**Folding multi-tool without pliers**

**Who and why**
- For drivers, caretakers and campers who want a good knife, real scissors and two screwdrivers in one pocket.
- Middle price. 60,000 a year.

**What it does**
- Knife: at least 70 mm of edge, opened and closed with one hand. The folded edge touches nothing.
- Scissors: cut at least 20 mm a stroke and reopen by themselves.
- Screwdrivers: PH1 cross and 0.8 x 4 mm slotted, tips at least 30 mm clear of the handle.
- Lifts 26 mm crown caps. Breaks a car's side window.
- Clips onto pocket hems up to 2 mm thick.

**Size**
- Folded: at most 125 mm long, 22 mm high and 25 mm thick, clip included.
- At most 150 g.

**Strength and safety**
- Every folding tool locks open. A thumb push of 30 N or less frees it.
- Knife: 100 N, 40 mm from its pivot, on the edge or on the back.
- Scissors: 100 N squeeze.
- Screwdrivers: 2 N·m, turning a screw or being forced shut; 100 N pressed on the slotted tip.

**Use and care**
- Sweat, rain and pocket lint. Occasional oiling is acceptable.
- The owner adjusts stiffness with a size 10 six-lobe key.

**Making**
- We make pressed and ground steel hardware.
- The sides should be lightly faceted, but our dies can't coin a broad face.
- No hand fitting of locks.

# The design

**1. What the loads mean at the pivots**

- Knife: 100 N × 40 mm = 4 N·m about its pivot. A stop or lock only 3.75 to 8.7 mm from the pivot sees 460 to 1,070 N.
- Screwdriver forced shut: 2 N·m on a lock about 6 mm from the pivot is about 340 N.
- Scissors: 100 N at 40 mm from their rivet, against an end stop 6.4 mm from it, is 625 N.

These forces call for hardened steel at the stops and locks that take them.

**2. Tools at both ends, in separate layers**

- *Knife and screwdriver end to end in one layer.* A 70 mm edge needs about 80 mm from its pivot, and a driver about 37 mm. With 7 mm of handle beyond each pivot that is 131 mm, over the limit.
- *All four tools between two walls.* This is thinner, but the thumb can't reach a knife buried in the stack.
- *Chosen:* a channel with pivots 94 mm apart. The drivers fold into it from the top. Knife and scissors turn on the front pivot, outside opposite walls, and fold up from below.

The price is thickness. At the rear pivot, the barrel head, two covers, two pockets (3.4 and 4.6 mm), two walls, the 6.2 mm channel, clip and screw add up to 22.0 mm.

**3. Knife and scissors lock on the frame itself**

A back lock would need a rocker, spring and pin for each tool. Instead, a finger 31.4 mm long is cut from each 1 mm wall and springs out behind the open tang.

- It stands 0.56 mm behind a tang face sloped at 9°, so it wedges and follows about 0.1 mm of wear.
- Its end bears only on a land 3 to 4.5 mm below the pivot. That turns the tool onto its stop and removes rock.
- The stop is the end of a flange bent out from the wall's top. Cutting force goes there (4,000 N·mm ÷ 8.7 mm = 460 N), not into the finger.
- Force on the knife's back goes along the finger: 4,000 ÷ 3.75 = 1,070 N. The knife's finger is 5.2 mm wide and should buckle near 1,800 N. The same force at the knife's tip would give about 2,400 N, so it isn't rated for that. The blade would fold onto the hand, and the instructions must warn of that. At 40 mm the finger stays under its buckling load, but the land lies 1.35 mm off its centreline, and the bending from that has still to be worked out. The land may also crush, as its square end meets the tang's slope on a corner; before release that land must be larger and lie flat on the slope.
- Pushing this finger flush takes 1.8 mm × 8.4 N/mm ≈ 15 N.

A bump on each finger drops into a hole in the tang to hold the tool shut. The folded knife rests on its flange by a flat land, which keeps the edge 1.0 mm off the cover.

**4. One lock for both screwdrivers**

Fingers for the drivers would have to be released from beneath the folded knife and scissors. Instead, one lever under the handle carries a tooth that spans both tangs. The tooth drops 1.1 mm into a notch and wedges on a 6° flank, too shallow to push it out (tan 6° = 0.11, below the friction of steel). The load passes less than 1 mm from the centre of the lever's pin, so it goes into the frame and not into the spring. An arched leaf on the channel's floor presses the lever home. It is 0.9 mm thick. A 1.2 mm leaf would need 25 N at the front of the lever's pad but 58 N at its middle (25 N × 19.25 ÷ 8.25 mm from the pin), nearly twice the limit.

The cross driver is 3.2 mm thick and the flat one 2.5 mm. A separator keyed to the barrel keeps one from dragging the other out. The flat driver also carries the cap lifter.

**5. Scissors that spring open without extra thickness**

A coil on the rivet would stand above the arms and deepen the pocket. The spring is a flat arm in the same 1.5 mm layer as the moving arm. It is slack while folded. As the scissors lock open, the flange rocks it 4.3° against the lever. The moving jaw is bowed 0.6° toward the fixed one, so the edges press together.

**6. Covers, breaker and clip**

Each cover is keyed at the rear barrel and hooks over the wall in front, where a spacer grips its nose. The spacer also takes the breaker's M3 thread; its keel and lip carry the blow's moment into the frame. The clip shares the rear screw and has a tab in the near cover.

**7. Materials and processes at 60,000 a year**

- **Frame, covers, clip:** 420 stainless from progressive dies, then hardened. Bends have a 1.5 mm inside radius. A mill skims the covers' facets 0.1 and 0.2 mm deep, as the dies can't coin them.
- **Knife, scissor arms, flat driver:** blanked 420, hardened and ground; cutting edges about 54 HRC. Stops and lock faces are ground from the bores, which replaces hand fitting of the knife and scissors. The flat driver's lock notch is broached before hardening.
- **Cross driver, lock lever:** metal injection moulded 420, for flutes, ears and pad that a blank can't have.
- **Springs:** 301 spring strip, blanked; the leaf is also bent.
- **Rivets, barrels, screws, lock pin, filler ring:** cold-headed 304.
- **Spacers:** sintered stainless, each built from flat levels.
- **Washers:** phosphor bronze against the moving tools; a stainless separator.
- **Breaker:** headed 100Cr6 with a 62 HRC point, harder than glass.

We buy strip, wire, powder and threadlocker. All 28 pieces are made to drawing.

**8. Order of assembly**

1. Lock lever into the frame; lock pin through, tail flared.
2. Leaf spring riveted to the floor.
3. Covers lowered on; rear spacer and filler ring slid in.
4. Drivers and separator in, with the lock lever held pressed; then rear barrel, clip and rear screw.
5. Front spacer slid over the covers' noses.
6. Washers, knife and front barrel.
7. Scissor arms riveted together, then fitted over a washer; spring, keyed washer and cap screw.
8. Breaker screwed in; side play set with a size 10 key and threadlocker.

**9. Check against the brief**

| Target | Verdict |
|---|---|
| 125 x 22 x 25 mm | Met: 112.8 mm long, about 20 high, 22.4 over the clip |
| 150 g | Met: about 130 g |
| 70 mm edge, touching nothing when folded | Met: 78.6 mm; 1.0 mm clear |
| Knife worked with one hand | To be tested |
| 20 mm cut | Met: 25 mm of edge |
| Scissors reopen | To be tested: if the edges rub hard, they may reopen only part way |
| Driver tips 30 mm clear | Met: 35 and 36 mm |
| PH1 and 0.8 x 4 tips | Met; the slotted tip's corners are rounded to 0.4 mm |
| Crown caps, car window | To be tested |
| 2 mm hem | Met: 2.2 mm under the clip |
| All four tools lock open | Knife and scissors met: about 0.43 mm behind the tang at the tight limits. Drivers met only at nominal sizes: a notch 0.12 mm too narrow keeps the tooth out (1.1 mm × tan 6°), so its limits must be set before release |
| Release at 30 N | Knife and scissors met: about 15 N at the finger's end, 20 N if pressed 5 mm behind it; drivers met by calculation, about 11 N at the front of the pad and 25 N at its middle (58 N × (0.9 ÷ 1.2)³). That push, and whether so thin a leaf seats the tooth and holds the folded drivers shut, are to be tested |
| Knife, 100 N on the edge | Met by calculation: 460 N on about 2 mm² of the flange's end is 230 MPa |
| Knife, 100 N on the back | Missed at the tight limits: the finger's land carries about 1,270 MPa (1,070 N on 1.5 x 0.56 mm), but 1,660 MPa at 0.43 mm, and hardened 420 yields near 1,500 MPa. To be tested at 40 mm with the larger land |
| Scissors, 100 N | Met by calculation: about 470 MPa in the lever's neck (100 N × 17 mm on a section 1.5 x 3.8 mm) and 200 MPa in the 2 mm peg (625 N), both in hardened 420; the 304 rivet's 2.45 mm tail sees about 152 MPa in shear (715 N, when cutting 6.5 mm from it) and yields near 260 MPa |
| Drivers, 2 N·m | Forced shut: met by calculation, 340 N on 2.5 x 0.9 mm of the tooth, without its rounded corner, is about 150 MPa, and even annealed 420 yields near 340 MPa. Turning a screw: to be tested at the tips |
| 100 N on the slotted tip | Met: 2.3 mm off the pivot's line, so about 40 N on the tooth |
| Sweat, rain and lint | To be tested, with lint behind the fingers and in the drivers' notches too; the breaker isn't stainless and needs oil |
| Size 10 key | Met: both screws have the ISO 10664 no. 10 socket |
| Faceted sides without coining | Met |
| No hand fitting | Knife and scissors met by grinding from the bores. Not shown for the drivers, whose notches are broached or moulded: whether these processes hold the notch's limits, or it needs grinding too, is to be worked out |
| Middle price | Not costed; the 28 pieces and their assembly have to be priced before release |

Weak spots: with stop and lock face both at their tight limits, a finger stands only about 0.43 mm behind its tang. The drivers' shallow wedge turns 0.01 mm of notch width into about 0.1 mm of tooth depth, so that notch needs close control. The model doesn't yet have one change needed before release: its knife finger still has the small, square-ended land. The larger land's size has to be worked out together with the finger's strength, as growing toward the pivot shortens its arm: from 2 to 4.5 mm below the pivot, the finger would carry 4,000 ÷ 3.25 = 1,230 N, nearer to buckling. How to grind the slope on the finger's end also has to be worked out.

design.py (build123d, millimetres) builds the pieces and their assembly, and ends with product, the parts list, where each made piece names the folder of its shop programs. Its other words: bodies: what moves as one, the first standing still; joins: how the copies of a body hold; joints: a tree, each at 0 in the pose drawn; stops: copies that meet at the end of a range; followers: pushed along until they touch; springs: their two ends; order: each copy with the way it comes from, and how far; show: about six seconds of the product at work; stands: false if it is held, hung or bolted down; pushed: stays until it is moved on; limbs: a latch, tab or flap that bends as part of its piece; yearly: how many are made in a year; spec: the ratings, loads, sizes and flows of such a product. Part 1 of 2:

FILE: design.py
"""Folding multi-tool: blade and scissors on the front pivot, two drivers on the rear one; all four lock open."""
from math import cos, radians, sin, tan

from build123d import *


# Outlines are corners (x, y, radius). The rear pivot is the origin; z runs along the pivots.
PITCH = 94  # between the pivots
TOP, FLOOR = 9.2, -9.6
PLAY, SIDE_PLAY = 0.05, 0.03
BORE, BARREL_D, BARREL_FLAT, THREAD = 5, 4.97, 2.1, 3  # D-shaped barrels, tapped M3

# Layers, from the far side up
WALL, BEND_R, CHANNEL = 1, 1.5, 6.2
COVER_T, COVER_R, FAR_POCKET, NEAR_POCKET = 1, 1.5, 3.4, 4.6
BLADE_T, ARM_T, CROSS_T, FLAT_T, CLIP_T = 2.5, 1.5, 3.2, 2.5, 1
WASHER_D, WASHER_T, KEYED_WASHER_D, CAP_WASHER_T, SEPARATOR_T = 9.5, 0.4, 10, 1.5, 0.3
REAR_HEAD_D, REAR_HEAD_H, FRONT_HEAD_D, RING_D = 9, 1, 11, 7.5
Z_FAR = REAR_HEAD_H + COVER_T + FAR_POCKET
Z_NEAR = Z_FAR + CHANNEL + 2 * WALL
Z_MID = (Z_FAR + Z_NEAR) / 2
GAP = WASHER_T + SIDE_PLAY  # between a wall and its tool
Z_BLADE = Z_FAR - GAP - BLADE_T
Z_CROSS = Z_FAR + WALL + PLAY
Z_SEPARATOR = Z_CROSS + CROSS_T + PLAY
Z_FLAT = Z_SEPARATOR + SEPARATOR_T + PLAY
Z_FIXED = Z_NEAR + GAP
Z_MOVING = Z_FIXED + ARM_T
Z_SPRING = Z_MOVING + SIDE_PLAY
Z_CAP = Z_SPRING + ARM_T + SIDE_PLAY + CAP_WASHER_T
Z_CLIP = Z_NEAR + NEAR_POCKET + COVER_T

# Angles of the tools from +x: as they stand, and folded
SCISSORS_AT, SCISSORS_SHUT, BLADE_SWING = 238, 182.5, 175
JAWS_AT, JAWS_SWING, CROSS_AT, FLAT_AT = 32, 31, 97, 54

# Frame
FLOOR_X = (33.3, 96)
FLANGE_X, FLANGE_W = 79.5, 3.4
SCISSOR_STOP, BLADE_STOP = 3.9, 5.5  # ends of the two flanges, from the front pivot
Y_LOW, Y_HIGH = FLOOR + WALL + BEND_R, TOP - WALL - BEND_R  # where the walls' bends begin
HOOK_X, NAIL_X = (70, 78.4), (11, 22)  # a cover's hook, and the room for a nail beside the drivers' horns
NAIL_NOTCH = [(NAIL_X[1], TOP, 2), (NAIL_X[1] - 2, 7, 2), (NAIL_X[0] + 2, 7, 2), (NAIL_X[0], TOP, 2)]
RELIEF = [(FLANGE_X, Y_HIGH, 0), (FLANGE_X, 6, 0.6), (HOOK_X[0] - 0.5, 6, 0.6), (HOOK_X[0] - 0.5, TOP, 0.6)]  # for the flange's bend and the hook
WALL_OUTLINE = [
    (-7, TOP, 8.5), (-7, -7.9, 4), (-1.8, -7.9, 0.5), (-1.8, -4.9, 0.5), (0.6, -4.9, 0.5), (0.6, -8.3, 1.3), (3.2, -8.3, 2),
    (4.6, -7.6, 2), (8.2, -7.6, 3), (10.6, -8.6, 3), (12.8, -7.6, 3), (16, -7.6, 6), (21, -5.4, 12), (27, -5.1, 8), (31, -6.8, 2),
    (FLOOR_X[0], -6.8, 0.25), (FLOOR_X[0], Y_LOW, 0), (FLOOR_X[1], Y_LOW, 0), (100.2, -6, 4), (101.6, 0, 14),
    (101.3, Y_HIGH, 1.7), *RELIEF, *NAIL_NOTCH]
WALL_WINDOWS = [[(20.3, 1.2, 0.6), (29.5, 1.2, 0.6), (29.5, 5, 0.6), (20.3, 5, 0.6)],
                [(48, -1.8, 0.6), (49.3, -1.8, 0.6), (49.3, 3.8, 0.6), (44.6, 3.8, 0.6)]]
PIN_AT, PIN_D, PIN_FLARE, PIN_HOLLOW = Vector(10.5, -5.5), 3, 3.2, 1.4  # the lock lever's pin; its hollow tail is flared in the near wall

# Liner locks. The frame's bore is ground from the fingers' ends; its flange ends, and the tangs' shoulders and lock faces, from their bores
LOCK_X, LOCK_SLOPE = 5.15, 9  # the tangs' lock faces
FINGER_ROOT, FINGER_SET, FINGER_PRELOAD = 57.5, 1.8, 1.5  # degrees: where the fingers wedge, and how much further they are bent to follow wear
LOCK_BITE = (PITCH - LOCK_X - FINGER_ROOT) * tan(radians(FINGER_SET)) - GAP
FINGER_END = FINGER_ROOT + (PITCH - LOCK_X - FINGER_ROOT + BORE - BARREL_D + WALL * sin(radians(FINGER_SET))) / cos(radians(FINGER_SET))  # it takes up the pivot's play
FINGER_Y, NEAR_TOP, FAR_TOP = (-5, 2.1), 0.9, 0.2  # edges of their ends, upper edges of their shanks
LAND_Y, END_RELIEF = -3, 0.3  # each end bears only on a land below the pivot, so it wedges its tool against the stop and follows wear
FINGER_TIP = [(FINGER_END, FINGER_Y[0], 0.5), (FINGER_END, LAND_Y, 4), (FINGER_END - END_RELIEF, FINGER_Y[1], 0.5), (83.5, FINGER_Y[1], 4)]
WINDOW_TOP = [(78.2, FLOOR - 1, 0), (90.3, FLOOR - 1, 0), (90.3, 3.5, 1.5), (83.2, 3.5, 4), (80.2, 2.25, 4), (56.2, 2.25, 0.6)]  # slits as wide as a punch
NEAR_FINGER = [(FINGER_ROOT, -3.4, 0), (78.6, -3.4, 1), (80, FINGER_Y[0], 1), *FINGER_TIP, (80.5, NEAR_TOP, 4), (FINGER_ROOT, NEAR_TOP, 0)]
NEAR_WINDOW = [NEAR_FINGER[0], (55.7, -3.4, 0.8), (55.7, -5.1, 0.8), (78.2, -5.1, 1.5), *WINDOW_TOP, (56.2, NEAR_TOP, 0.6), NEAR_FINGER[-1]]
FAR_FINGER = [(FINGER_ROOT, FINGER_Y[0], 0), *FINGER_TIP, (79, FAR_TOP, 4), (FINGER_ROOT, FAR_TOP, 0)]  # wider, for a hand's force on the blade's spine
FAR_WINDOW = [FAR_FINGER[0], (56.2, FINGER_Y[0], 0.6), (56.2, -6.3, 0.6), (78.2, -6.3, 0.6), *WINDOW_TOP, (56.2, FAR_TOP, 0.6), FAR_FINGER[-1]]
BUMP_D, BUMP_AT, DETENT_D = 1.4, (-6.9, -1.4), 2  # each finger's detent bump, from the front pivot, and its hole in the tang
TANG_TOP = 6.8
TANG = [(-LOCK_X - 0.35, TANG_TOP, 5), (-LOCK_X - 0.35, -5.2, 0.5), (-2.9, -6.9, 6)]

# Covers
COVER_X, COVER_LOW = (0.6, HOOK_X[1]), -5.9
FOOT_X, FOOT_Y = -7.2, (-6.6, -3)  # the foot has a straight bend with a relief at each end
Y_COVER, X_FOOT = TOP - COVER_T - COVER_R, FOOT_X + COVER_T + COVER_R  # where the bends begin
COVER_OUTLINE = [
    (COVER_X[0], Y_COVER, 0), (COVER_X[0], 6, 0.6), (-1.2, 6, 0.6), (-1.2, 8.5, 0.3), (-5.6, 4.8, 9), (-7.1, -1.8, 0.5),
    (-4.1, -1.8, 0.55), (-4.1, FOOT_Y[1], 0.55), (X_FOOT, FOOT_Y[1], 0), (X_FOOT, FOOT_Y[0], 0), (-4.1, FOOT_Y[0], 0.5),
    (-3.6, -8.3, 1), (1.5, -8.5, 4), (5, COVER_LOW, 4), (53, COVER_LOW, 4), (62.5, 0, 4), (69.3, 0, 4),
    (COVER_X[1], 5, 2.5), (COVER_X[1], Y_COVER, 0)]
COVER_WINDOWS = [[(13.6, 0.2, 0.6), (29, 0.2, 1), (32.5, 3.6, 0.6), (17, 3.6, 1)],
                 [(35.4, -2.9, 1), (50.3, -2.9, 2), (56, 0.7, 0.8), (38.4, 0.7, 1.5)]]
FACETS = [(0.1, [(15.5, -15), (15.5, -1.1), (55.8, -1.1), (70, -5.5), (70, -15)]),  # depth, and the cutter's path round each
          (0.2, [(14, -15), (14, -8.6), (58, -8.6), (58, -15)])]
FACET_CUTTER_D, FACET_R = 12, 3  # the dies have no coining station, so the facets are skimmed by a mill
TAB_HOLE_X, TAB_W = (5.1, 9), 2.6
NOSE_X, NOSE_Y = 82.5, (4, 6)  # the hook bends down inside the wall, and its nose lies in the front spacer
HOOK = [(HOOK_X[0], Y_COVER, 0), (HOOK_X[0], NOSE_Y[0], 0.6), (NOSE_X, NOSE_Y[0], 0.9), (NOSE_X, NOSE_Y[1], 0.9),
        (HOOK_X[1], NOSE_Y[1], 0.5), (HOOK_X[1], Y_COVER, 0)]
FLANGE_NOTCHES, NOTCH_DEPTH = (NAIL_X, (HOOK_X[0] - 3, HOOK_X[0])), 1.2

# Blade, in the open position
HEEL, TIP, EDGE_R = (10.6, -7.5), (89.2, -10.6), 370
SPINE = [(86.6, -5.2, 12), (83.4, -0.8, 3), (78, 0.9, 10), (23.5, 7.3, 40), (BLADE_STOP, TOP, 0.3), (BLADE_STOP, TANG_TOP, 0.5)]
KICK = [Vector(-x, TOP - WALL).rotate(Axis.Z, BLADE_SWING) for x in (5.3, 8.4)]  # this land lies flat on the flange, and keeps the folded edge off the cover
KICK_BEVEL, KICK_ANGLE = 1.1, 58  # depth and angle of its bevel, which clears the flange's bend
RICASSO = [(KICK[0].X, KICK[0].Y, 4), (KICK[1].X, KICK[1].Y, 0.8), (9.4, -6.2, 1.2)]
THUMB_SLOT = [(8.2, 6, 1.2), (14.2, 0.9, 4), (33.8, 0.1, 1.1), (33.8, 2.2, 1.1), (25.2, 5.2, 4)]
EDGE_T, FLAT_GRIND, EDGE_GRIND = 0.5, 4, 18  # thickness behind the edge; angles a side
GRIND_ARC = (-0.2, 13.5)  # degrees along the edge, from the choil to beyond the tip

# Scissors, along +x from their pivots
RIVET_X, RIVET_HEAD_D, SHOULDER_D, TAIL_D, UPSET_D = 54, 4.8, 3.5, 2.5, 3.5
SCISSOR_RIVET = (0.35, ARM_T + SIDE_PLAY, ARM_T)  # heights of head, shoulder and tail; the shoulder and the arms are ground to size
FIXED_EDGE, MOVING_EDGE = ((85.5, -2), (60.5, 1.2)), ((5.8, -2), (36, -3.3))
JAW_GRIND, JAW_EDGE, JAW_LAND = 23, 60, 0.6  # angles of the wide bevel and of the cutting edge, and the edge's height
JAW_SET = 0.6  # degrees that the moving jaw is bowed toward the fixed one, so that the edges press together
FIXED_ARM = [(SCISSOR_STOP, TANG_TOP, 0.5), *TANG, (3.3, -7.5, 6), (8, -6.1, 6), (11.8, -1.9, 3), (42.5, -2.4, 3), (47, -5.2, 6),
             (57, -6.5, 10), (82.5, -7.1, 5), (*FIXED_EDGE[0], 0.4), (59, 1.4, 0.8), (55, 6, 3), (SCISSOR_STOP, TOP, 0.3)]
MOVING_ARM = [(-43.6, -7.2, 3.6), (-28, -6.4, 6), (-23.7, -4.5, 6), (1.4, -6.4, 3), (4.8, -3.8, 1), (5, -2, 0.6),
              (*MOVING_EDGE[1], 2.1), (36, 1, 2.1), (3.4, 5.7, 6), (-11, 3.2, 25), (-22.5, -1.1, 8), (-28.5, -0.3, 10), (-43.6, 0.4, 3.6)]
SPRING_ROCK = 4.3  # degrees that the flange turns the spring against the lever as the scissors lock open
SPRING_SHOULDER = [Vector(SCISSOR_STOP, y).rotate(Axis.Z, SPRING_ROCK) for y in (8.8, 6.2)]
SPRING_END = 47.6
SPRING_NECK = [(9, 5.8, 1), (33, 4.7, 6)]
SPRING = [(SPRING_SHOULDER[1].X, SPRING_SHOULDER[1].Y, 0.4), (-6.1, 5.7, 5.6), (-6.1, -6.4, 6), (5.2, -6.4, 6), (10, -2.4, 5), (10, 1.6, 3), (7.4, 4, 0.9),
          *SPRING_NECK, (36, 3.5, 4), (SPRING_END, 3.6, 0.9), (SPRING_END, 5.5, 0.9), (32, 5.9, 60), (10.5, 7.5, 10), (6, 9.1, 6),
          (SPRING_SHOULDER[0].X, SPRING_SHOULDER[0].Y, 0.4)]
SPRING_HOLE_D, SPRING_ROOT = 1.6, (12, 6.6)
PEG_D, PEG_H = 2, 0.8  # half-sheared pegs on the fixed arm
DRIVE_PEG, ROCK = (4.9, -45), (-5.5, 1.5)  # radius and angle; the degrees of lost motion with which it drags the spring
STOP_PEG, GROOVE_W, GROOVE_DEPTH = (6.4, 196), 2.2, 0.9  # about the rivet; it ends the lever's travel

# Drivers, folded
CAM_R, CAM_FLOOR, CAM_STOP, CAM_START = 6.5, 5, 1.65, 245  # the tang's round, the floor of its notches, its shoulder, and where the round begins
TOOTH_Y, TOOTH_FRONT, TOOTH_TAPER = 5.4, 0.2, 6  # the lever's tooth, which wedges between the shoulder and a flank of this taper
NOTCH = [(CAM_STOP, CAM_FLOOR, 0.2), *[(-TOOTH_FRONT - (y - TOOTH_Y) * tan(radians(TOOTH_TAPER)), y, 0.2) for y in (CAM_FLOOR, CAM_R)]]
HUB_R = 2.7  # the folded drivers lie on the lever's hub, and its tooth presses them shut by a ramp
BELLY_Y = PIN_AT.Y + HUB_R
BELLY = [(-1.2, -CAM_FLOOR, 0.3), (3, -CAM_FLOOR, 3), (7.5, BELLY_Y, 3), (12.4, BELLY_Y, 2.5)]
SHANK_W, SHANK_Y, CROSS_L = 4.4, 0.3, 42.2
CHAMFER_X, CHAMFER = 15.6, 0.4  # along the shank
CROSS_DRIVER = [(14.5, SHANK_Y - SHANK_W / 2, 4), (CROSS_L, SHANK_Y - SHANK_W / 2, 0), (CROSS_L, SHANK_Y + SHANK_W / 2, 0),
                (12.4, SHANK_Y + SHANK_W / 2, 3.2), (12.4, 7.4, 3), (14.4, 9.5, 0.4), (CAM_STOP, 9, 0.5)]
POINT_R, POINT_ANGLE, WING_R = 0.63, 26.5, 1.5  # Phillips PH1
CROSS_POINT = [(35.5, 2.9), (38.3, 1.7), (CROSS_L - (WING_R - POINT_R) / tan(radians(POINT_ANGLE)), WING_R), (CROSS_L, POINT_R)]  # x and radius
FLUTE = [(35.5, 2, 3), (38.8, 0.45, 0.85), (CROSS_L, 0.27, 0.5)]  # x, half the width of a wing, and the core's radius
FLAT_L, TAPER_L, TIP_T = 43.6, 7.7, 0.8  # ISO 2380 tip 0.8 x 4
FLAT_DRIVER = [  # the hook and nose lift a 26 mm crown cap
    (15.6, -5.7, 2.5), (20.4, -3.7, 0.3), (15.3, -2.1, 3.5), (15.3, 3.4, 2.8), (29.6, 3.1, 5), (32.4, 1, 4), (33.8, -2.04, 0.8), (FLAT_L, 0.3, 0.4),
    (FLAT_L, 4.3, 0.4), (22, 8.7, 5), (17.5, 6.6, 5), (14.4, 6.5, 1.3), (14.6, 8.5, 1), (15.6, 9.5, 0.3), (CAM_STOP, 9.3, 0.5)]

# The drivers' lock: a lever on the pin, drawn locked; the backspring presses its tail out and so its tooth in
LEVER_W, EAR_W = 5.9, 8  # the ears of its tooth lie in the walls' notches, and a lug under each wall ends its travel
LEVER_LIFT, LEVER_TRAVEL = 6, (-1, 7.7)  # degrees from locked: riding on the tangs; holding them shut, and pressed by the thumb
TOOTH_ROOT = -CAM_R - 0.35
TOOTH = [(TOOTH_FRONT + (-TOOTH_ROOT - TOOTH_Y) * tan(radians(TOOTH_TAPER)), TOOTH_ROOT, 0.2), (TOOTH_FRONT, -TOOTH_Y, 0.2),
         (-CAM_STOP, -TOOTH_Y, 0.2), (-CAM_STOP, TOOTH_ROOT, 0.2)]
BEAD_AT, BEAD_R, LUG_AT, LUG_R = Vector(30.5, -8.6), 0.75, (18.8, -8.05), 0.6
UNDERSIDE = [(7, -8.1), (BEAD_AT.X, -9.3)]
LEVER = [*TOOTH, (-1.2, -8.6, 1), (2.5, -8.6, 6), (*UNDERSIDE[0], 6), (*UNDERSIDE[1], 0), (BEAD_AT.X, -8.3, 0), (PIN_AT.X, -5.9, 0),
         (5, -5.6, 3), (1.5, TOOTH_ROOT, 2)]
BEAD_TOP = PIN_AT + (BEAD_AT - PIN_AT).rotate(Axis.Z, LEVER_LIFT) + (0, BEAD_R)
PAD_L, PAD_W, PAD_H = 22, 4.2, 0.5
BACK_T, BACK_W, ARM_W, BACK_X, EYE_X = 0.9, 5.6, 3, (29, 78), 66  # its eye is seated between the floor's bends
BACK_Y = Y_LOW - (BEND_R**2 - (BACK_W / 2 - CHANNEL / 2 + BEND_R)**2) ** 0.5
ARCH_X, ARCH_H, BACK_PRELOAD = (63, 57), 0.8, 7  # the crown of its arch is bent so many degrees further than it sits
FLOOR_RIVET_X = 70
FLOOR_RIVET = (0.8, BACK_Y - FLOOR, BACK_T)  # heights of head, shoulder and tail

# Barrels, spacers, breaker, screws and clip
TAKE_UP = 0.45  # the barrels end so far short of their screws, which set side play and friction
FRONT_BARREL = (FRONT_HEAD_D, Z_BLADE - GAP, Z_CAP - Z_BLADE + GAP - TAKE_UP)  # head and length
REAR_BARREL = (REAR_HEAD_D, REAR_HEAD_H, Z_CLIP + CLIP_T - REAR_HEAD_H - TAKE_UP)
SPACER_T, SPACER_END, BREAKER_Y = CHANNEL - 2 * PLAY, 6.9, -0.8
RELIEF_D, RUN_OUT = 3.1, 1  # room for the unthreaded neck of the breaker
JAW_X, MOUTH_X, JAW_Y = HOOK_X[1] + 0.8 - PITCH, NOSE_X + 0.4 - PITCH, (2.4, 7.6)  # the spacer's jaws grip the covers' noses
FRONT_SPACER = [(-4.1, Y_LOW + 0.1, 1), (SPACER_END, Y_LOW + 0.1, 3), (SPACER_END, JAW_Y[1], 3), (JAW_X, JAW_Y[1], 0.5),
                (JAW_X, NOSE_Y[1] + PLAY, 0.5), (MOUTH_X, NOSE_Y[1] + PLAY, 0.9), (MOUTH_X, NOSE_Y[0] - PLAY, 0.9), (JAW_X, NOSE_Y[0] - PLAY, 0.5),
                (JAW_X, JAW_Y[0], 0.5), (-4.1, JAW_Y[0], 1)]
WEB_T, KEEL_Y, LIP_X = SPACER_T - 2 * COVER_T, FLOOR + WALL + 0.15, FLOOR_X[1] + PLAY - PITCH
WEB = [  # it backs the covers' hooks; its keel stands on the floor and its lip against the floor's end, so the spacer can't turn
    (-10, KEEL_Y, 1), (LIP_X, KEEL_Y, 0.1), (LIP_X, FLOOR, 0.3), (LIP_X + 2.5, FLOOR, 2), (LIP_X + 2.5, -5, 0), (-10, Y_COVER, 0),
    (HOOK_X[0] - PITCH, Y_COVER, 1), (HOOK_X[0] - PITCH, 0.8, 2), (-10, 0.8, 3)]
REAR_SPACER = [(-4.1, -4.1, 4), (4.1, -4.1, 4), (4.1, 3.55, 1), (15, 3.55, 1), (15, 6.6, 1), (-4.1, 6.6, 5)]  # the folded scissors lie on its arm
BREAKER_D, KNURL_L, KNURL_DEPTH, RIBS, CONE_L = 6, 1.9, 0.3, 20, 2.8
BREAKER_SHANK = 4.2  # threaded M3
CAP_D, CAP_TOP_D, CAP_H, SCREW_D, SCREW_TOP_D, SCREW_H, RIM_H = 13.8, 9.6, 2, 7.2, 5.4, 1.8, 0.8
SCREW_L, TAP_DEPTH, TAP_DRILL, DRILL_DEPTH, MOUTH_D = 5, 6.5, 2.5, 8, 3.3
SOCKET_A, SOCKET_B, FLUTE_R, LOBE_R, SOCKET_DEPTH = 2.82, 2.05, 0.6, 0.2, 1.3  # ISO 10664 no. 10
CLIP_R, CLIP_TOP, CLIP_RISE, CLIP_END = 5.6, 6.3, 2.2, 61.6
RAMP_X, RAMP_ANGLE, DIP_X, DIP_ANGLE = 8.6, 38, 51, 30
DIP = (BEND_R + CLIP_T / 2) * (1 / cos(radians(DIP_ANGLE)) - 1)  # so that the dip lies on the cover
CLIP_PATH = [(-CLIP_R, 0), (RAMP_X, 0), (RAMP_X + CLIP_RISE / tan(radians(RAMP_ANGLE)), CLIP_RISE),
             (DIP_X - (CLIP_RISE + DIP) / tan(radians(DIP_ANGLE)), CLIP_RISE), (DIP_X, -DIP),
             (DIP_X + (1.2 + DIP) / tan(radians(DIP_ANGLE)), 1.2), (CLIP_END + 0.2, 2)]
CLIP_OUTLINE = [(-CLIP_R, -CLIP_R, 5.5), (13, -CLIP_R, 1.2), (15.8, 0.6, 2), (CLIP_END, 0.6, 2.8), (CLIP_END, CLIP_TOP, 2.8), (-CLIP_R, CLIP_TOP, 6.3)]
CLIP_WINDOW_X, CLIP_SLIT, TAB_ROOT, TAB_ANGLE, TAB_LEG = (3.6, 9.6), 1.2, 5.1, 60, 0.6

LOW = (Align.CENTER, Align.CENTER, Align.MIN)


def polar(radius, angle):
    return Vector(radius, 0).rotate(Axis.Z, angle)

def outline(corners):
    with BuildSketch() as sketch:
        with BuildLine():
            FilletPolyline([c[:2] for c in corners], radius=[c[2] for c in corners], close=True)
        make_face()
    face = sketch.face()
    return face if face.normal_at().Z > 0 else -face


def bent(path, thickness, radius):
    """The section of a strip whose middle follows the path."""
    with BuildSketch() as sketch:
        with BuildLine():
            FilletPolyline(path, radius=radius + thickness / 2)
        trace(line_width=thickness)
    return sketch.sketch


def keyed(diameter, flat):
    """A round with a flat toward +y."""
    with BuildSketch() as sketch:
        Circle(diameter / 2)
        split(bisect_by=Plane.XZ.offset(-flat), keep=Keep.TOP)
    return sketch.sketch


def key_hole():
    return keyed(BORE + 0.1, BARREL_FLAT + PLAY)


def detent(swing):
    return Vector(BUMP_AT).rotate(Axis.Z, swing)


def wall_sketch():
    with BuildSketch() as sketch:
        add(outline(WALL_OUTLINE))
        add([outline(window) for window in WALL_WINDOWS], mode=Mode.SUBTRACT)
    return sketch.sketch

def lock_finger(corners):
    """With its root at x = 0 and its bump on top."""
    with BuildPart() as finger:
        with BuildSketch():
            add(outline(corners))
        extrude(amount=WALL)
        for z, mode in ((WALL, Mode.ADD), (0, Mode.SUBTRACT)):
            with Locations(Vector(BUMP_AT) + (PITCH, 0, z)):
                Cone(BUMP_D / 2 + GAP, BUMP_D / 2, GAP, align=LOW, mode=mode)
    return Pos(-FINGER_ROOT, 0) * finger.part


def make_frame():
    inner, outer = (CHANNEL + WALL) / 2, CHANNEL / 2 + WALL + FLANGE_W
    y_floor, y_top = FLOOR + WALL / 2, TOP - WALL / 2
    with BuildPart() as frame:
        with BuildSketch(Plane.YZ.offset(FLOOR_X[0])):
            add(bent([(Y_LOW + 0.4, Z_MID - inner), (y_floor, Z_MID - inner), (y_floor, Z_MID + inner), (Y_LOW + 0.4, Z_MID + inner)], WALL, BEND_R))
        extrude(amount=FLOOR_X[1] - FLOOR_X[0])
        for side, stop in ((-1, BLADE_STOP), (1, SCISSOR_STOP)):
            with BuildSketch(Plane.XY.offset(Z_MID + side * inner)):
                add(wall_sketch())
            extrude(amount=WALL / 2, both=True)
            with BuildSketch(Plane.YZ.offset(FLANGE_X)):
                add(bent([(Y_HIGH - 0.4, Z_MID + side * inner), (y_top, Z_MID + side * inner), (y_top, Z_MID + side * outer)], WALL, BEND_R))
            extrude(amount=PITCH + stop - FLANGE_X)
        for z, window in ((Z_FAR, FAR_WINDOW), (Z_NEAR, NEAR_WINDOW)):
            with BuildSketch(Plane.XY.offset(z)):
                add(outline(window))
            extrude(amount=WALL + BEND_R, both=True, mode=Mode.SUBTRACT)
        with Locations((FINGER_ROOT, 0, Z_NEAR - WALL)):
            add(lock_finger(NEAR_FINGER))
        with Locations(Pos(FINGER_ROOT, 0, Z_FAR + WALL) * Rot(Y=FINGER_SET)):
            add(lock_finger(FAR_FINGER).mirror(Plane.XY))
        with Locations((0, 0), (PITCH, 0)):
            Hole(BORE / 2, Z_NEAR + 1)
        with Locations(PIN_AT):
            Hole(PIN_D / 2, Z_MID)
        with Locations(PIN_AT + (0, 0, Z_NEAR)):
            CounterSinkHole(TAIL_D / 2, PIN_FLARE / 2, 2 * WALL, 90)
        with Locations(Plane.XZ * Pos(FLOOR_RIVET_X, Z_MID, -FLOOR)):
            Hole(SHOULDER_D / 2, 2 * WALL)
    return frame.part


def cover_sketch(near):
    with BuildSketch() as sketch:
        add(outline(COVER_OUTLINE))
        add([outline(window) for window in COVER_WINDOWS], mode=Mode.SUBTRACT)
        add(key_hole(), mode=Mode.SUBTRACT)
        if near:
            with Locations((sum(TAB_HOLE_X) / 2, 0)):
                RectangleRounded(TAB_HOLE_X[1] - TAB_HOLE_X[0], TAB_W + 0.2, 0.3, mode=Mode.SUBTRACT)
    return sketch.sketch


def flange_notches():
    """In x and height above the wall."""
    with BuildSketch() as sketch:
        for x0, x1 in FLANGE_NOTCHES:
            with Locations(((x0 + x1) / 2, 0)):
                RectangleRounded(x1 - x0, 2 * NOTCH_DEPTH, 0.6)
    return sketch.sketch


def facet(z, path):
    with BuildPart() as sweep:
        with BuildSketch(Plane.XY.offset(z)):
            Polygon(*path[::-1], align=None)
            offset(amount=FACET_CUTTER_D / 2)
        extrude(amount=2 * FACET_R)
        fillet(sweep.edges().group_by(Axis.Z)[0], FACET_R)
    return sweep.part


def make_cover(pocket, near):
    """It stands on a wall at z = 0 by its flange and foot, and hooks over it."""
    z, y, x = pocket + COVER_T / 2, TOP - COVER_T / 2, FOOT_X + COVER_T / 2
    with BuildPart() as cover:
        with BuildSketch(Plane.XY.offset(pocket)):
            add(cover_sketch(near))
        extrude(amount=COVER_T)
        with BuildSketch(Plane.YZ.offset(COVER_X[0])):
            add(bent([(Y_COVER - 0.2, z), (y, z), (y, 0)], COVER_T, COVER_R))
        extrude(amount=COVER_X[1] - COVER_X[0])
        with BuildSketch(Plane.XZ.offset(-FOOT_Y[1])):
            add(bent([(X_FOOT + 0.2, z), (x, z), (x, 0)], COVER_T, COVER_R))
        extrude(amount=FOOT_Y[1] - FOOT_Y[0])
        with BuildSketch(Plane.XZ.offset(-TOP)):
            add(flange_notches())
        extrude(amount=COVER_T, mode=Mode.SUBTRACT)
        with BuildSketch(Plane.YZ.offset(HOOK_X[0])):
            add(bent([(y, NOTCH_DEPTH), (y, -WALL - COVER_T / 2), (Y_COVER - 0.1, -WALL - COVER_T / 2)], COVER_T, COVER_R))
        extrude(amount=HOOK_X[1] - HOOK_X[0])
        with BuildSketch(Plane.XY.offset(-WALL - COVER_T)):
            add(outline(HOOK))
        extrude(amount=COVER_T)
        add([facet(pocket + COVER_T - depth, path) for depth, path in FACETS], mode=Mode.SUBTRACT)
    return cover.part


def make_near_cover():
    return make_cover(NEAR_POCKET, True)


def make_far_cover():
    return make_cover(FAR_POCKET, False).mirror(Plane.XY)


def edge_centre():
    return RadiusArc(HEEL, TIP, -EDGE_R).arc_center


def on_edge(angle):
    """The point of the edge's circle so many degrees on from the heel."""
    return edge_centre() + (Vector(HEEL) - edge_centre()).rotate(Axis.Z, angle)


def blade_sketch():
    with BuildSketch() as sketch:
        with BuildLine():
            corners = [*SPINE, *TANG, *RICASSO]
            FilletPolyline([TIP, *[c[:2] for c in corners], HEEL], radius=[c[2] for c in corners])
            RadiusArc(HEEL, TIP, -EDGE_R)
        make_face()
        add(outline(THUMB_SLOT), mode=Mode.SUBTRACT)
    return sketch.sketch


def lock_face(z, way):
    """The sloping face that a finger wedges behind; it comes from z, and goes that way."""
    return Plane((-LOCK_X, 0, z + way * LOCK_BITE), z_dir=(cos(radians(LOCK_SLOPE)), 0, way * sin(radians(LOCK_SLOPE))))


def make_blade():
    centre, start = edge_centre(), on_edge(GRIND_ARC[0])
    plunge = Plane(start, x_dir=centre - start, z_dir=(centre - start).rotate(Axis.Z, 90))
    land = EDGE_T / 2 / tan(radians(EDGE_GRIND))
    run = (BLADE_T - EDGE_T) / 2 / tan(radians(FLAT_GRIND))
    with BuildPart() as blade:
        with BuildSketch():
            add(blade_sketch())
            Circle(BORE / 2, mode=Mode.SUBTRACT)
            with Locations(detent(BLADE_SWING)):
                Circle(DETENT_D / 2, mode=Mode.SUBTRACT)
        extrude(amount=BLADE_T / 2, both=True)
        with BuildSketch(plunge):
            for side in (1, -1):
                Polygon((-land, -side * EDGE_T / 2), (land, side * EDGE_T / 2), (land + 2 * run, side * (BLADE_T - EDGE_T / 2)),
                        (-land, side * BLADE_T), align=None)
        revolve(axis=Axis(centre, (0, 0, 1)), revolution_arc=GRIND_ARC[1] - GRIND_ARC[0], mode=Mode.SUBTRACT)
        split(bisect_by=lock_face(BLADE_T / 2, -1))
        along, width = (KICK[1] - KICK[0]).normalized(), KICK_BEVEL / tan(radians(KICK_ANGLE))
        with BuildSketch(Plane(KICK[1] + (0, 0, BLADE_T / 2), x_dir=along.rotate(Axis.Z, 90), z_dir=along)):
            Polygon((-width, -2 * KICK_BEVEL), (width, 0), (-width, 0), align=None)
        extrude(amount=-2 * KICK[1].X, mode=Mode.SUBTRACT)
    return blade.part


def jaw_bevel(edge, z, way):
    """What the wheel takes off a scissor jaw whose metal lies left of the edge."""
    start, end = (Vector(*point, z) for point in edge)
    along = (end - start).normalized()
    land, width = JAW_LAND / tan(radians(JAW_EDGE)), ARM_T / tan(radians(JAW_GRIND))
    corners = [(-ARM_T, -JAW_LAND), (-land, -JAW_LAND), (land, JAW_LAND), (land + width, JAW_LAND + ARM_T), (-ARM_T, JAW_LAND + ARM_T)]
    with BuildPart() as wedge:
        with BuildSketch(Plane(start if way > 0 else end, x_dir=along.rotate(Axis.Z, 90), z_dir=along)):
            Polygon(*[(x, way * y) for x, y in corners], align=None)
        extrude(amount=(end - start).length + 2, dir=along * way)
    return wedge.part


def peg_places():
    return [polar(*DRIVE_PEG), polar(*STOP_PEG) + (RIVET_X, 0)]


def make_fixed_arm():
    with BuildPart() as arm:
        with BuildSketch():
            add(outline(FIXED_ARM))
            Circle(BORE / 2, mode=Mode.SUBTRACT)
            with Locations(detent(360 - SCISSORS_SHUT)):
                Circle(DETENT_D / 2, mode=Mode.SUBTRACT)
        extrude(amount=ARM_T)
        with Locations(peg_places()):
            Cylinder(PEG_D / 2, ARM_T + PEG_H, align=LOW)
            Cylinder(PEG_D / 2, PEG_H, align=LOW, mode=Mode.SUBTRACT)
        with Locations(Pos(RIVET_X, 0) * Rot(X=180)):
            CounterSinkHole(TAIL_D / 2, UPSET_D / 2, ARM_T, 90)
        add(jaw_bevel(FIXED_EDGE, ARM_T, -1), mode=Mode.SUBTRACT)
        split(bisect_by=lock_face(0, 1))
    return arm.part


def groove_angles():
    """The groove's end centres; at each end of the swing the peg meets its wall."""
    slack = (GROOVE_W - PEG_D) / 2 / radians(STOP_PEG[0])
    return STOP_PEG[1] - JAWS_AT + slack, STOP_PEG[1] - JAWS_AT + JAWS_SWING - slack


def make_moving_arm():
    first, last = groove_angles()
    with BuildPart() as arm:
        with BuildSketch():
            add(outline(MOVING_ARM))
            Circle(SHOULDER_D / 2, mode=Mode.SUBTRACT)
        extrude(amount=ARM_T)
        with BuildSketch():
            with BuildLine(mode=Mode.PRIVATE):
                track = CenterArc((0, 0), STOP_PEG[0], first, last - first)
            SlotArc(track, GROOVE_W)
        extrude(amount=GROOVE_DEPTH, mode=Mode.SUBTRACT)
        add(jaw_bevel(MOVING_EDGE, 0, 1), mode=Mode.SUBTRACT)
    return arm.part


def spring_holes():
    radius, angle = DRIVE_PEG
    drive_hole_d = round(PEG_D + radius * radians(ROCK[1] - ROCK[0]), 1)
    return [(polar(radius, angle - sum(ROCK) / 2), drive_hole_d), (detent(360 - SCISSORS_SHUT), SPRING_HOLE_D)]


def make_scissor_spring():
    with BuildPart() as spring:
        with BuildSketch():
            add(outline(SPRING))
            for at, diameter in [((0, 0), BORE), *spring_holes()]:
                with Locations(at):
                    Circle(diameter / 2, mode=Mode.SUBTRACT)
        extrude(amount=ARM_T)
    return spring.part


def driver_sketch(corners):
    """A driver's outline, closed by its tang: the lock's notch, the round and the ramp."""
    corners = [*BELLY, *corners, *NOTCH[:2]]
    start, end = polar(CAM_R, CAM_START), NOTCH[2][:2]
    with BuildSketch() as sketch:
        with BuildLine():
            FilletPolyline([start, *[c[:2] for c in corners], end], radius=[c[2] for c in corners])
            ThreePointArc(end, (-CAM_R, 0), start)
        make_face()
    return sketch.sketch


def make_cross_driver(bore=BORE):
    shank = Plane.YZ.shift_origin((0, SHANK_Y, 0))
    with BuildPart() as flute:
        for x, half, core in FLUTE:
            root = core * 2**0.5 - half
            with BuildSketch(Plane.YZ.offset(x)):
                Polygon((half, root), (root, half), (half + 4, half), (half + 4, half + 4), (half + 0.1, half + 4), align=None)
        loft(ruled=True)
    quarter = [flute.part, flute.part.mirror(Plane.XY)]
    with BuildPart() as driver:
        with BuildSketch():
            add(driver_sketch(CROSS_DRIVER))
            Circle(bore / 2, mode=Mode.SUBTRACT)
        extrude(amount=CROSS_T / 2, both=True)
        with BuildSketch():
            with Locations((0, SHANK_Y)):
                Polygon(*CROSS_POINT, (CROSS_L, SHANK_W), (CROSS_POINT[0][0], SHANK_W), align=None)
        revolve(axis=Axis(shank.origin, (1, 0, 0)), mode=Mode.SUBTRACT)
        with BuildSketch(shank.offset(CHAMFER_X)):
            with GridLocations(SHANK_W, CROSS_T, 2, 2):
                RegularPolygon(CHAMFER, 4)
        extrude(amount=CROSS_L, mode=Mode.SUBTRACT)
        with Locations((0, SHANK_Y)):
            add([*quarter, *[q.mirror(Plane.XZ) for q in quarter]], mode=Mode.SUBTRACT)
    return driver.part


def make_flat_driver():
    with BuildPart() as driver:
        with BuildSketch():
            add(driver_sketch(FLAT_DRIVER))
            Circle(BORE / 2, mode=Mode.SUBTRACT)
        extrude(amount=FLAT_T / 2, both=True)
        for side in (1, -1):
            split(bisect_by=Plane((FLAT_L, 0, side * TIP_T / 2), z_dir=((TIP_T - FLAT_T) / 2, 0, -side * TAPER_L)))
    return driver.part


def make_lock_lever(bore=PIN_D):
    side = Plane(-PIN_AT)
    rear, front = (Vector(point) - PIN_AT for point in UNDERSIDE)
    along = (front - rear).normalized()
    with BuildPart() as lever:
        with BuildSketch(side):
            add(outline(LEVER))
            for at, radius in ((PIN_AT, HUB_R), (BEAD_AT, BEAD_R)):
                with Locations(at):
                    Circle(radius)
        extrude(amount=LEVER_W / 2, both=True)
        Hole(bore / 2)
        with BuildSketch(side):
            add(outline(TOOTH))
            with Locations(LUG_AT):
                Circle(LUG_R)
        extrude(amount=EAR_W / 2, both=True)
        with BuildSketch(Plane((rear + front) / 2, x_dir=along, z_dir=along.rotate(Axis.Z, -90))):
            SlotOverall(PAD_L, PAD_W)
        extrude(amount=PAD_H, both=True)
    return lever.part


def backspring_sketch():
    half = [(BACK_X[0], ARM_W / 2, 0.6), (EYE_X - 2, ARM_W / 2, 2), (EYE_X, BACK_W / 2, 2), (BACK_X[1], BACK_W / 2, 0.6)]
    return outline(half + [(x, -y, r) for x, y, r in half[::-1]])


def backspring_path():
    """Its middle, in x and height above its seat; the tip lies on the lever's bead."""
    crown = Vector(ARCH_X[1], ARCH_H + BACK_T / 2)
    tip = Vector(BEAD_TOP.X, BEAD_TOP.Y + BACK_T / 2 - BACK_Y)
    return [Vector(BACK_X[1] + 1, BACK_T / 2), Vector(ARCH_X[0], BACK_T / 2), crown, tip + (tip - crown).normalized() * 3]

def make_backspring():
    with BuildPart() as spring:
        with BuildSketch(Plane.XZ):
            add(bent(backspring_path(), BACK_T, 4 * BACK_T))
        extrude(amount=BACK_W, both=True)
        with BuildSketch():
            add(backspring_sketch())
        extrude(amount=BACK_W, both=True, mode=Mode.INTERSECT)
        with Locations((FLOOR_RIVET_X, 0, BACK_T)):
            CounterSinkHole(TAIL_D / 2, UPSET_D / 2, BACK_T, 90)
    return spring.part


def turned(profile):
    with BuildPart() as piece:
        with BuildSketch(Plane.XZ):
            add(outline(profile))
        revolve(axis=Axis.Z)
    return piece.part


def rivet_profile(head, shoulder, grip):
    """As set: the head stands on z = 0, and the tail fills a countersink."""
    neck, tail, flare = (SHOULDER_D - PLAY) / 2, (TAIL_D - PLAY) / 2, (UPSET_D - PLAY) / 2
    end = -shoulder - grip
    return [(0, head, 0), (RIVET_HEAD_D / 2, head, 0.3), (RIVET_HEAD_D / 2, 0, 0), (neck, 0, 0), (neck, -shoulder, 0),
            (tail, -shoulder, 0), (tail, end + flare - tail, 0), (flare, end, 0), (0, end, 0)]


def make_scissor_rivet():
    return turned(rivet_profile(*SCISSOR_RIVET))


def make_floor_rivet():
    return turned(rivet_profile(*FLOOR_RIVET))


def pin_profile(diameter=PIN_D - SIDE_PLAY):
    """As set: its shoulder is at z = 0, against the near wall."""
    tail, flare, hollow, end = (TAIL_D - PLAY) / 2, (PIN_FLARE - PLAY) / 2, PIN_HOLLOW / 2, -CHANNEL - WALL
    return [(hollow, 0, 0), (0, 0, 0), (0, end, 0), (diameter / 2, end, 0.2), (diameter / 2, 0, 0), (tail, 0, 0),
            (tail, WALL - flare + tail, 0), (flare, WALL, 0), (hollow + flare - tail, WALL, 0), (hollow, WALL - flare + tail, 0)]

def make_lock_pin():
    return turned(pin_profile())


def barrel_profile(head_d, head_h, length, diameter=BARREL_D):
    return [(0, -head_h, 0), (head_d / 2, -head_h, 0.7), (head_d / 2, 0, 0), (diameter / 2, 0, 0), (diameter / 2, length, 0.3), (0, length, 0)]


def make_barrel(head_d, head_h, length):
    with BuildPart() as barrel:
        add(turned(barrel_profile(head_d, head_h, length)))
        with Locations((0, BARREL_FLAT, 0)):
            Box(BORE, BORE, length, align=(Align.CENTER, Align.MIN, Align.MIN), mode=Mode.SUBTRACT)
        with Locations((0, 0, length)):
            CounterSinkHole(THREAD / 2, MOUTH_D / 2, TAP_DEPTH, 90)
            Hole(TAP_DRILL / 2, DRILL_DEPTH)
    return barrel.part


def make_front_barrel():
    return make_barrel(*FRONT_BARREL)


def make_rear_barrel():
    return make_barrel(*REAR_BARREL)


def socket_sketch():
    with BuildSketch() as sketch:
        Circle(SOCKET_A / 2)
        with PolarLocations(SOCKET_B / 2 + FLUTE_R, 6):
            Circle(FLUTE_R, mode=Mode.SUBTRACT)
        fillet(sketch.vertices(), LOBE_R)
    return sketch.sketch


def screw_profile(diameter, top_d, height, shank=THREAD, rim=RIM_H):
    return [(0, height, 0), (top_d / 2, height, 0), (diameter / 2, rim, 0), (diameter / 2, 0, 0.2), (shank / 2, 0, 0),
            (shank / 2, -SCREW_L, 0.3), (0, -SCREW_L, 0)]


def make_screw(diameter, top_d, height):
    with BuildPart() as screw:
        add(turned(screw_profile(diameter, top_d, height)))
        with BuildSketch(Plane.XY.offset(height)):
            add(socket_sketch())
        extrude(amount=-SOCKET_DEPTH, mode=Mode.SUBTRACT)
    return screw.part


def make_cap_screw():
    return make_screw(CAP_D, CAP_TOP_D, CAP_H)


def make_rear_screw():
    return make_screw(SCREW_D, SCREW_TOP_D, SCREW_H)


def knurl_points():
    return [tuple(polar(BREAKER_D / 2 - KNURL_DEPTH * (i % 2), 180 / RIBS * i))[:2] for i in range(2 * RIBS)]


def make_glass_breaker():
    with BuildPart() as breaker:
        add(turned([(0, KNURL_L + CONE_L, 0), (BREAKER_D / 2, KNURL_L, 0), (BREAKER_D / 2, 0, 0), (THREAD / 2, 0, 0),
                    (THREAD / 2, -BREAKER_SHANK, 0.3), (0, -BREAKER_SHANK, 0)]))
        with BuildSketch():
            Polygon(*knurl_points(), align=None)
        extrude(amount=BREAKER_D, both=True, mode=Mode.INTERSECT)
    return breaker.part


def make_keyed(face, thickness):
    with BuildPart() as piece:
        with BuildSketch():
            add(face)
            add(key_hole(), mode=Mode.SUBTRACT)
        extrude(amount=thickness)
    return piece.part


def make_separator():
    return make_keyed(Circle(KEYED_WASHER_D / 2), SEPARATOR_T)


def make_cap_washer():
    """Keyed, so that the scissors can't turn the cap screw."""
    return make_keyed(Circle(KEYED_WASHER_D / 2), CAP_WASHER_T)


def make_rear_spacer():
    return make_keyed(outline(REAR_SPACER), NEAR_POCKET)


def make_front_spacer():
    with BuildPart() as spacer:
        with BuildSketch():
            add(outline(FRONT_SPACER))
        extrude(amount=SPACER_T)
        with BuildSketch(Plane.XY.offset(COVER_T)):
            add(outline(WEB))
        extrude(amount=WEB_T)
        extrude(key_hole(), SPACER_T, (0, 0, 1), mode=Mode.SUBTRACT)
        with Locations(Plane.YZ * Pos(BREAKER_Y, SPACER_T / 2, SPACER_END)):
            CounterBoreHole(THREAD / 2, RELIEF_D / 2, RUN_OUT, SPACER_END)
    return spacer.part


def make_ring(diameter, thickness):
    with BuildPart() as ring:
        with BuildSketch():
            Circle(diameter / 2)
            Circle((BORE + 0.1) / 2, mode=Mode.SUBTRACT)
        extrude(amount=thickness)
    return ring.part


def make_washer():
    return make_ring(WASHER_D, WASHER_T)


def make_filler_ring():
    return make_ring(RING_D, FAR_POCKET)


def clip_window(x1):
    x0 = CLIP_WINDOW_X[0]
    wide, tab = TAB_W / 2 + CLIP_SLIT, TAB_W / 2
    half = [(TAB_ROOT, tab, 0), (x0, tab, 0.55), (x0, wide, 0.55), (x1, wide, 0.4)]
    return half + [(x, -y, r) for x, y, r in half[::-1]]


def make_clip():
    radius = BEND_R + CLIP_T / 2
    corner = Vector(TAB_ROOT + radius * tan(radians(TAB_ANGLE / 2)), 0)
    tab_end = corner + polar(corner.X - TAB_ROOT + TAB_LEG, -TAB_ANGLE)
    with BuildPart() as window:  # it ends on the ramp, square to it
        extrude(outline(clip_window(CLIP_WINDOW_X[1] + 2)), CLIP_RISE, both=True)
        on_ramp = (CLIP_WINDOW_X[1], 0, (CLIP_WINDOW_X[1] - RAMP_X) * tan(radians(RAMP_ANGLE)))
        split(bisect_by=Plane(on_ramp, z_dir=Vector(-1, 0, 0).rotate(Axis.Y, -RAMP_ANGLE)))
    with BuildPart() as clip:
        with BuildSketch(Plane.XZ):
            add(bent(CLIP_PATH, CLIP_T, BEND_R))
        extrude(amount=CLIP_TOP + 1, both=True)
        with BuildSketch():
            add(outline(CLIP_OUTLINE))
            add(key_hole(), mode=Mode.SUBTRACT)
        extrude(amount=2 * CLIP_RISE, both=True, mode=Mode.INTERSECT)
        add(window.part, mode=Mode.SUBTRACT)
        with BuildSketch(Plane.XZ):
            add(bent([(TAB_ROOT - 1, 0), corner, tab_end], CLIP_T, BEND_R))
        extrude(amount=TAB_W / 2, both=True)
    return clip.part


if __name__ == "__main__":
    front = Pos(PITCH, 0)
    scissors = front * Rot(Z=SCISSORS_AT)
    rivet = scissors * Pos(RIVET_X, 0)
    washer = make_washer()
    assembly = Compound(children=[
        Location() * make_frame(),  # Frame-1
        Pos(Z=Z_NEAR) * make_near_cover(),  # Near cover-1
        Pos(Z=Z_FAR) * make_far_cover(),  # Far cover-1
        front * Pos(Z=Z_BLADE + BLADE_T / 2) * make_blade(),  # Blade-1
        scissors * Pos(Z=Z_FIXED) * make_fixed_arm(),  # Fixed arm-1
        rivet * Pos(Z=Z_MOVING) * Rot(Z=JAWS_AT) * make_moving_arm(),  # Moving arm-1
        rivet * Pos(Z=Z_MOVING + SCISSOR_RIVET[1]) * make_scissor_rivet(),  # Scissor rivet-1
        scissors * Pos(Z=Z_SPRING) * make_scissor_spring(),  # Scissor spring-1
        Pos(Z=Z_CROSS + CROSS_T / 2) * Rot(Z=CROSS_AT) * make_cross_driver(),  # Cross driver-1
        Pos(Z=Z_FLAT + FLAT_T / 2) * Rot(Z=FLAT_AT) * make_flat_driver(),  # Flat driver-1
        Pos(Z=Z_SEPARATOR) * make_separator(),  # Separator-1
        Pos(0, BACK_Y, Z_MID) * Rot(X=-90) * make_backspring(),  # Backspring-1
        Pos(FLOOR_RIVET_X, FLOOR, Z_MID) * Rot(X=90) * make_floor_rivet(),  # Floor rivet-1
        Pos(PIN_AT) * Pos(Z=Z_MID) * Rot(Z=LEVER_LIFT) * make_lock_lever(),  # Lock lever-1
        Pos(PIN_AT) * Pos(Z=Z_NEAR - WALL) * make_lock_pin(),  # Lock pin-1
        *[front * Pos(Z=z) * washer for z in (Z_BLADE - GAP, Z_FAR - WASHER_T, Z_NEAR)],  # Washer
        front * Pos(Z=Z_CAP - CAP_WASHER_T) * make_cap_washer(),  # Cap washer-1
        front * Pos(Z=Z_MID - SPACER_T / 2) * make_front_spacer(),  # Front spacer-1
        Pos(PITCH + SPACER_END, BREAKER_Y, Z_MID) * Rot(Y=90) * make_glass_breaker(),  # Glass breaker-1
        front * Pos(Z=Z_BLADE - GAP) * make_front_barrel(),  # Front barrel-1
        front * Pos(Z=Z_CAP) * make_cap_screw(),  # Cap screw-1
        Pos(Z=Z_FAR - FAR_POCKET) * make_filler_ring(),  # Filler ring-1
        Pos(Z=Z_NEAR) * make_rear_spacer(),  # Rear spacer-1
        Pos(Z=REAR_HEAD_H) * make_rear_barrel(),  # Rear barrel-1
        Pos(Z=Z_CLIP + CLIP_T / 2) * make_clip(),  # Clip-1
        Pos(Z=Z_CLIP + CLIP_T) * make_rear_screw(),  # Rear screw-1
    ])

BLADE_STEEL, STAINLESS = "stainless steel 420", "stainless steel 304"
POINT_STEEL = "bearing steel 100Cr6"
SPRING_STEEL, SINTERED, BRONZE = "stainless spring steel 301", "sintered stainless steel", "phosphor bronze"
MADE = {
    BLADE_STEEL: ["Frame", "Near cover", "Far cover", "Blade", "Fixed arm", "Moving arm", "Cross driver", "Flat driver", "Lock lever", "Clip"],
    POINT_STEEL: ["Glass breaker"],
    SPRING_STEEL: ["Scissor spring", "Backspring"],
    # Rivets, barrels and screws are work-hardened by heading, as class A2-70 (450 MPa)
    STAINLESS: ["Scissor rivet", "Floor rivet", "Lock pin", "Separator", "Filler ring", "Front barrel", "Rear barrel", "Cap screw", "Rear screw"],
    SINTERED: ["Front spacer", "Rear spacer"],
    BRONZE: ["Washer", "Cap washer"]}
pieces = {name: {"folder": name.lower().replace(" ", "_"), "material": material, "finish": "blackened steel"}
          for material, names in MADE.items() for name in names}
pieces["Washer"]["finish"] = pieces["Cap washer"]["finish"] = BRONZE
pieces["Scissor rivet"]["set"] = pieces["Floor rivet"]["set"] = pieces["Lock pin"]["set"] = True


def thread(male, start, end):
    return [{"male": male, "d": THREAD, "pitch": 0.5, "from": start, "to": end}]


pieces["Cap screw"]["threads"] = pieces["Rear screw"]["threads"] = thread(True, [0, 0, 0], [0, 0, -SCREW_L])
pieces["Glass breaker"]["threads"] = thread(True, [0, 0, 0], [0, 0, -BREAKER_SHANK])
pieces["Front barrel"]["threads"] = thread(False, [0, 0, FRONT_BARREL[2]], [0, 0, FRONT_BARREL[2] - TAP_DEPTH])
pieces["Rear barrel"]["threads"] = thread(False, [0, 0, REAR_BARREL[2]], [0, 0, REAR_BARREL[2] - TAP_DEPTH])
pieces["Front spacer"]["threads"] = thread(False, [SPACER_END - RUN_OUT, BREAKER_Y, SPACER_T / 2], [BORE / 2, BREAKER_Y, SPACER_T / 2])

SCISSORS_OPEN, SCISSORS_FOLDED = 360 - SCISSORS_AT, SCISSORS_SHUT - SCISSORS_AT
RIVET_AT = polar(RIVET_X, SCISSORS_AT) + (PITCH, 0, Z_MOVING)
UP, DOWN = [0, 0, 1], [0, 0, -1]
LOCKED, HOLDING, PRESSED = (angle - LEVER_LIFT for angle in (0, *LEVER_TRAVEL))  # the lock lever
DRIVERS_OPEN = {"cross driver": 180 - CROSS_AT, "flat driver": 180 - FLAT_AT}
DRIVERS_SHUT = {"cross driver": -CROSS_AT, "flat driver": -FLAT_AT}


def hinge(name, on, at, travel, **more):
    return {"name": name, "type": "hinge", "on": on, "moves": name, "at": list(at), "axis": UP, "range": travel, **more}


def lock_limb(name, z0, z1, root_z, way, travel, **more):
    return {"name": name, "of": "Frame-1", "box": [[FINGER_ROOT, FINGER_Y[0] - PLAY, z0], [FINGER_END + 0.5, FINGER_Y[1] + PLAY, z1]],
            "at": [FINGER_ROOT, 0, root_z], "axis": [0, way, 0], "range": travel, **more}


def put(copies, way, travel):
    return {"put": copies.split(", "), "from": way, "travel": travel}


product = {
    "name": "Folding multi-tool",
    "yearly": 60000,
    "pieces": pieces,
    "bodies": {"handle": ["Frame-1"], "blade": ["Blade-1"], "scissors": ["Fixed arm-1", "Scissor rivet-1"], "lever": ["Moving arm-1"],
               "rocker": ["Scissor spring-1"], "cross driver": ["Cross driver-1"], "flat driver": ["Flat driver-1"], "driver lock": ["Lock lever-1"]},
    "joins": [["Floor rivet-1", "Backspring-1", "stake"], ["Scissor rivet-1", "Fixed arm-1", "stake"], ["Lock pin-1", "Frame-1", "stake"],
              # Threadlocker that a key can undo
              ["Cap screw-1", "Front barrel-1", "glue"], ["Rear screw-1", "Rear barrel-1", "glue"], ["Glass breaker-1", "Front spacer-1", "glue"]],
    "joints": [
        hinge("blade", "handle", (PITCH, 0, Z_BLADE), [-BLADE_SWING, 0], after={"blade lock": -FINGER_SET}, holds_by=["Frame-1", "Blade-1"]),
        # Only folding needs the jaws shut and the lock pushed in; between detent and lock, friction alone holds the scissors
        hinge("scissors", "handle", (PITCH, 0, Z_FIXED), [SCISSORS_FOLDED, SCISSORS_OPEN], after={"lever": -JAWS_SWING, "scissor lock": 0},
              holds_by=["Frame-1", "Fixed arm-1"]),
        hinge("lever", "scissors", RIVET_AT, [-JAWS_SWING, 0], holds_by="hand"),
        hinge("rocker", "scissors", (PITCH, 0, Z_SPRING), list(ROCK)),
        *[hinge(name, "handle", (0, 0, z), [DRIVERS_SHUT[name], DRIVERS_OPEN[name]], after={"driver lock": PRESSED}, holds_by=["Lock lever-1", copy])
          for name, copy, z in (("cross driver", "Cross driver-1", Z_CROSS), ("flat driver", "Flat driver-1", Z_FLAT))],
        hinge("driver lock", "handle", PIN_AT + (0, 0, Z_MID), [HOLDING, PRESSED], after=DRIVERS_SHUT, holds_by=["Backspring-1", "Lock lever-1"])],
    "limbs": [
        lock_limb("blade lock", Z_BLADE, Z_MID - 2, Z_FAR + WALL, 1, [-FINGER_SET, 0]),
        lock_limb("scissor lock", Z_MID + 2, Z_MOVING, Z_NEAR - WALL, -1, [0, FINGER_SET], after={"scissors": SCISSORS_OPEN}),
        {"name": "spring arm", "of": "Scissor spring-1", "box": [[SPRING_ROOT[0], 0, -1], [RIVET_X, 10, ARM_T + 1]],
         "at": list(Vector(SPRING_ROOT).rotate(Axis.Z, SCISSORS_AT) + (PITCH, 0, Z_SPRING + ARM_T / 2)), "axis": UP, "range": [0, 7]}],
    "followers": [
        {"joint": "rocker", "between": ["Scissor spring-1", "Frame-1"], "pushed": True},
        {"joint": "spring arm", "between": ["spring arm", "Moving arm-1"], "toward": -1}],
    "springs": [{"copy": "Backspring-1", "from": ["handle", [BACK_X[1] - 1, BACK_Y, Z_MID]], "to": ["driver lock", list(BEAD_TOP + (0, 0, Z_MID))]}],
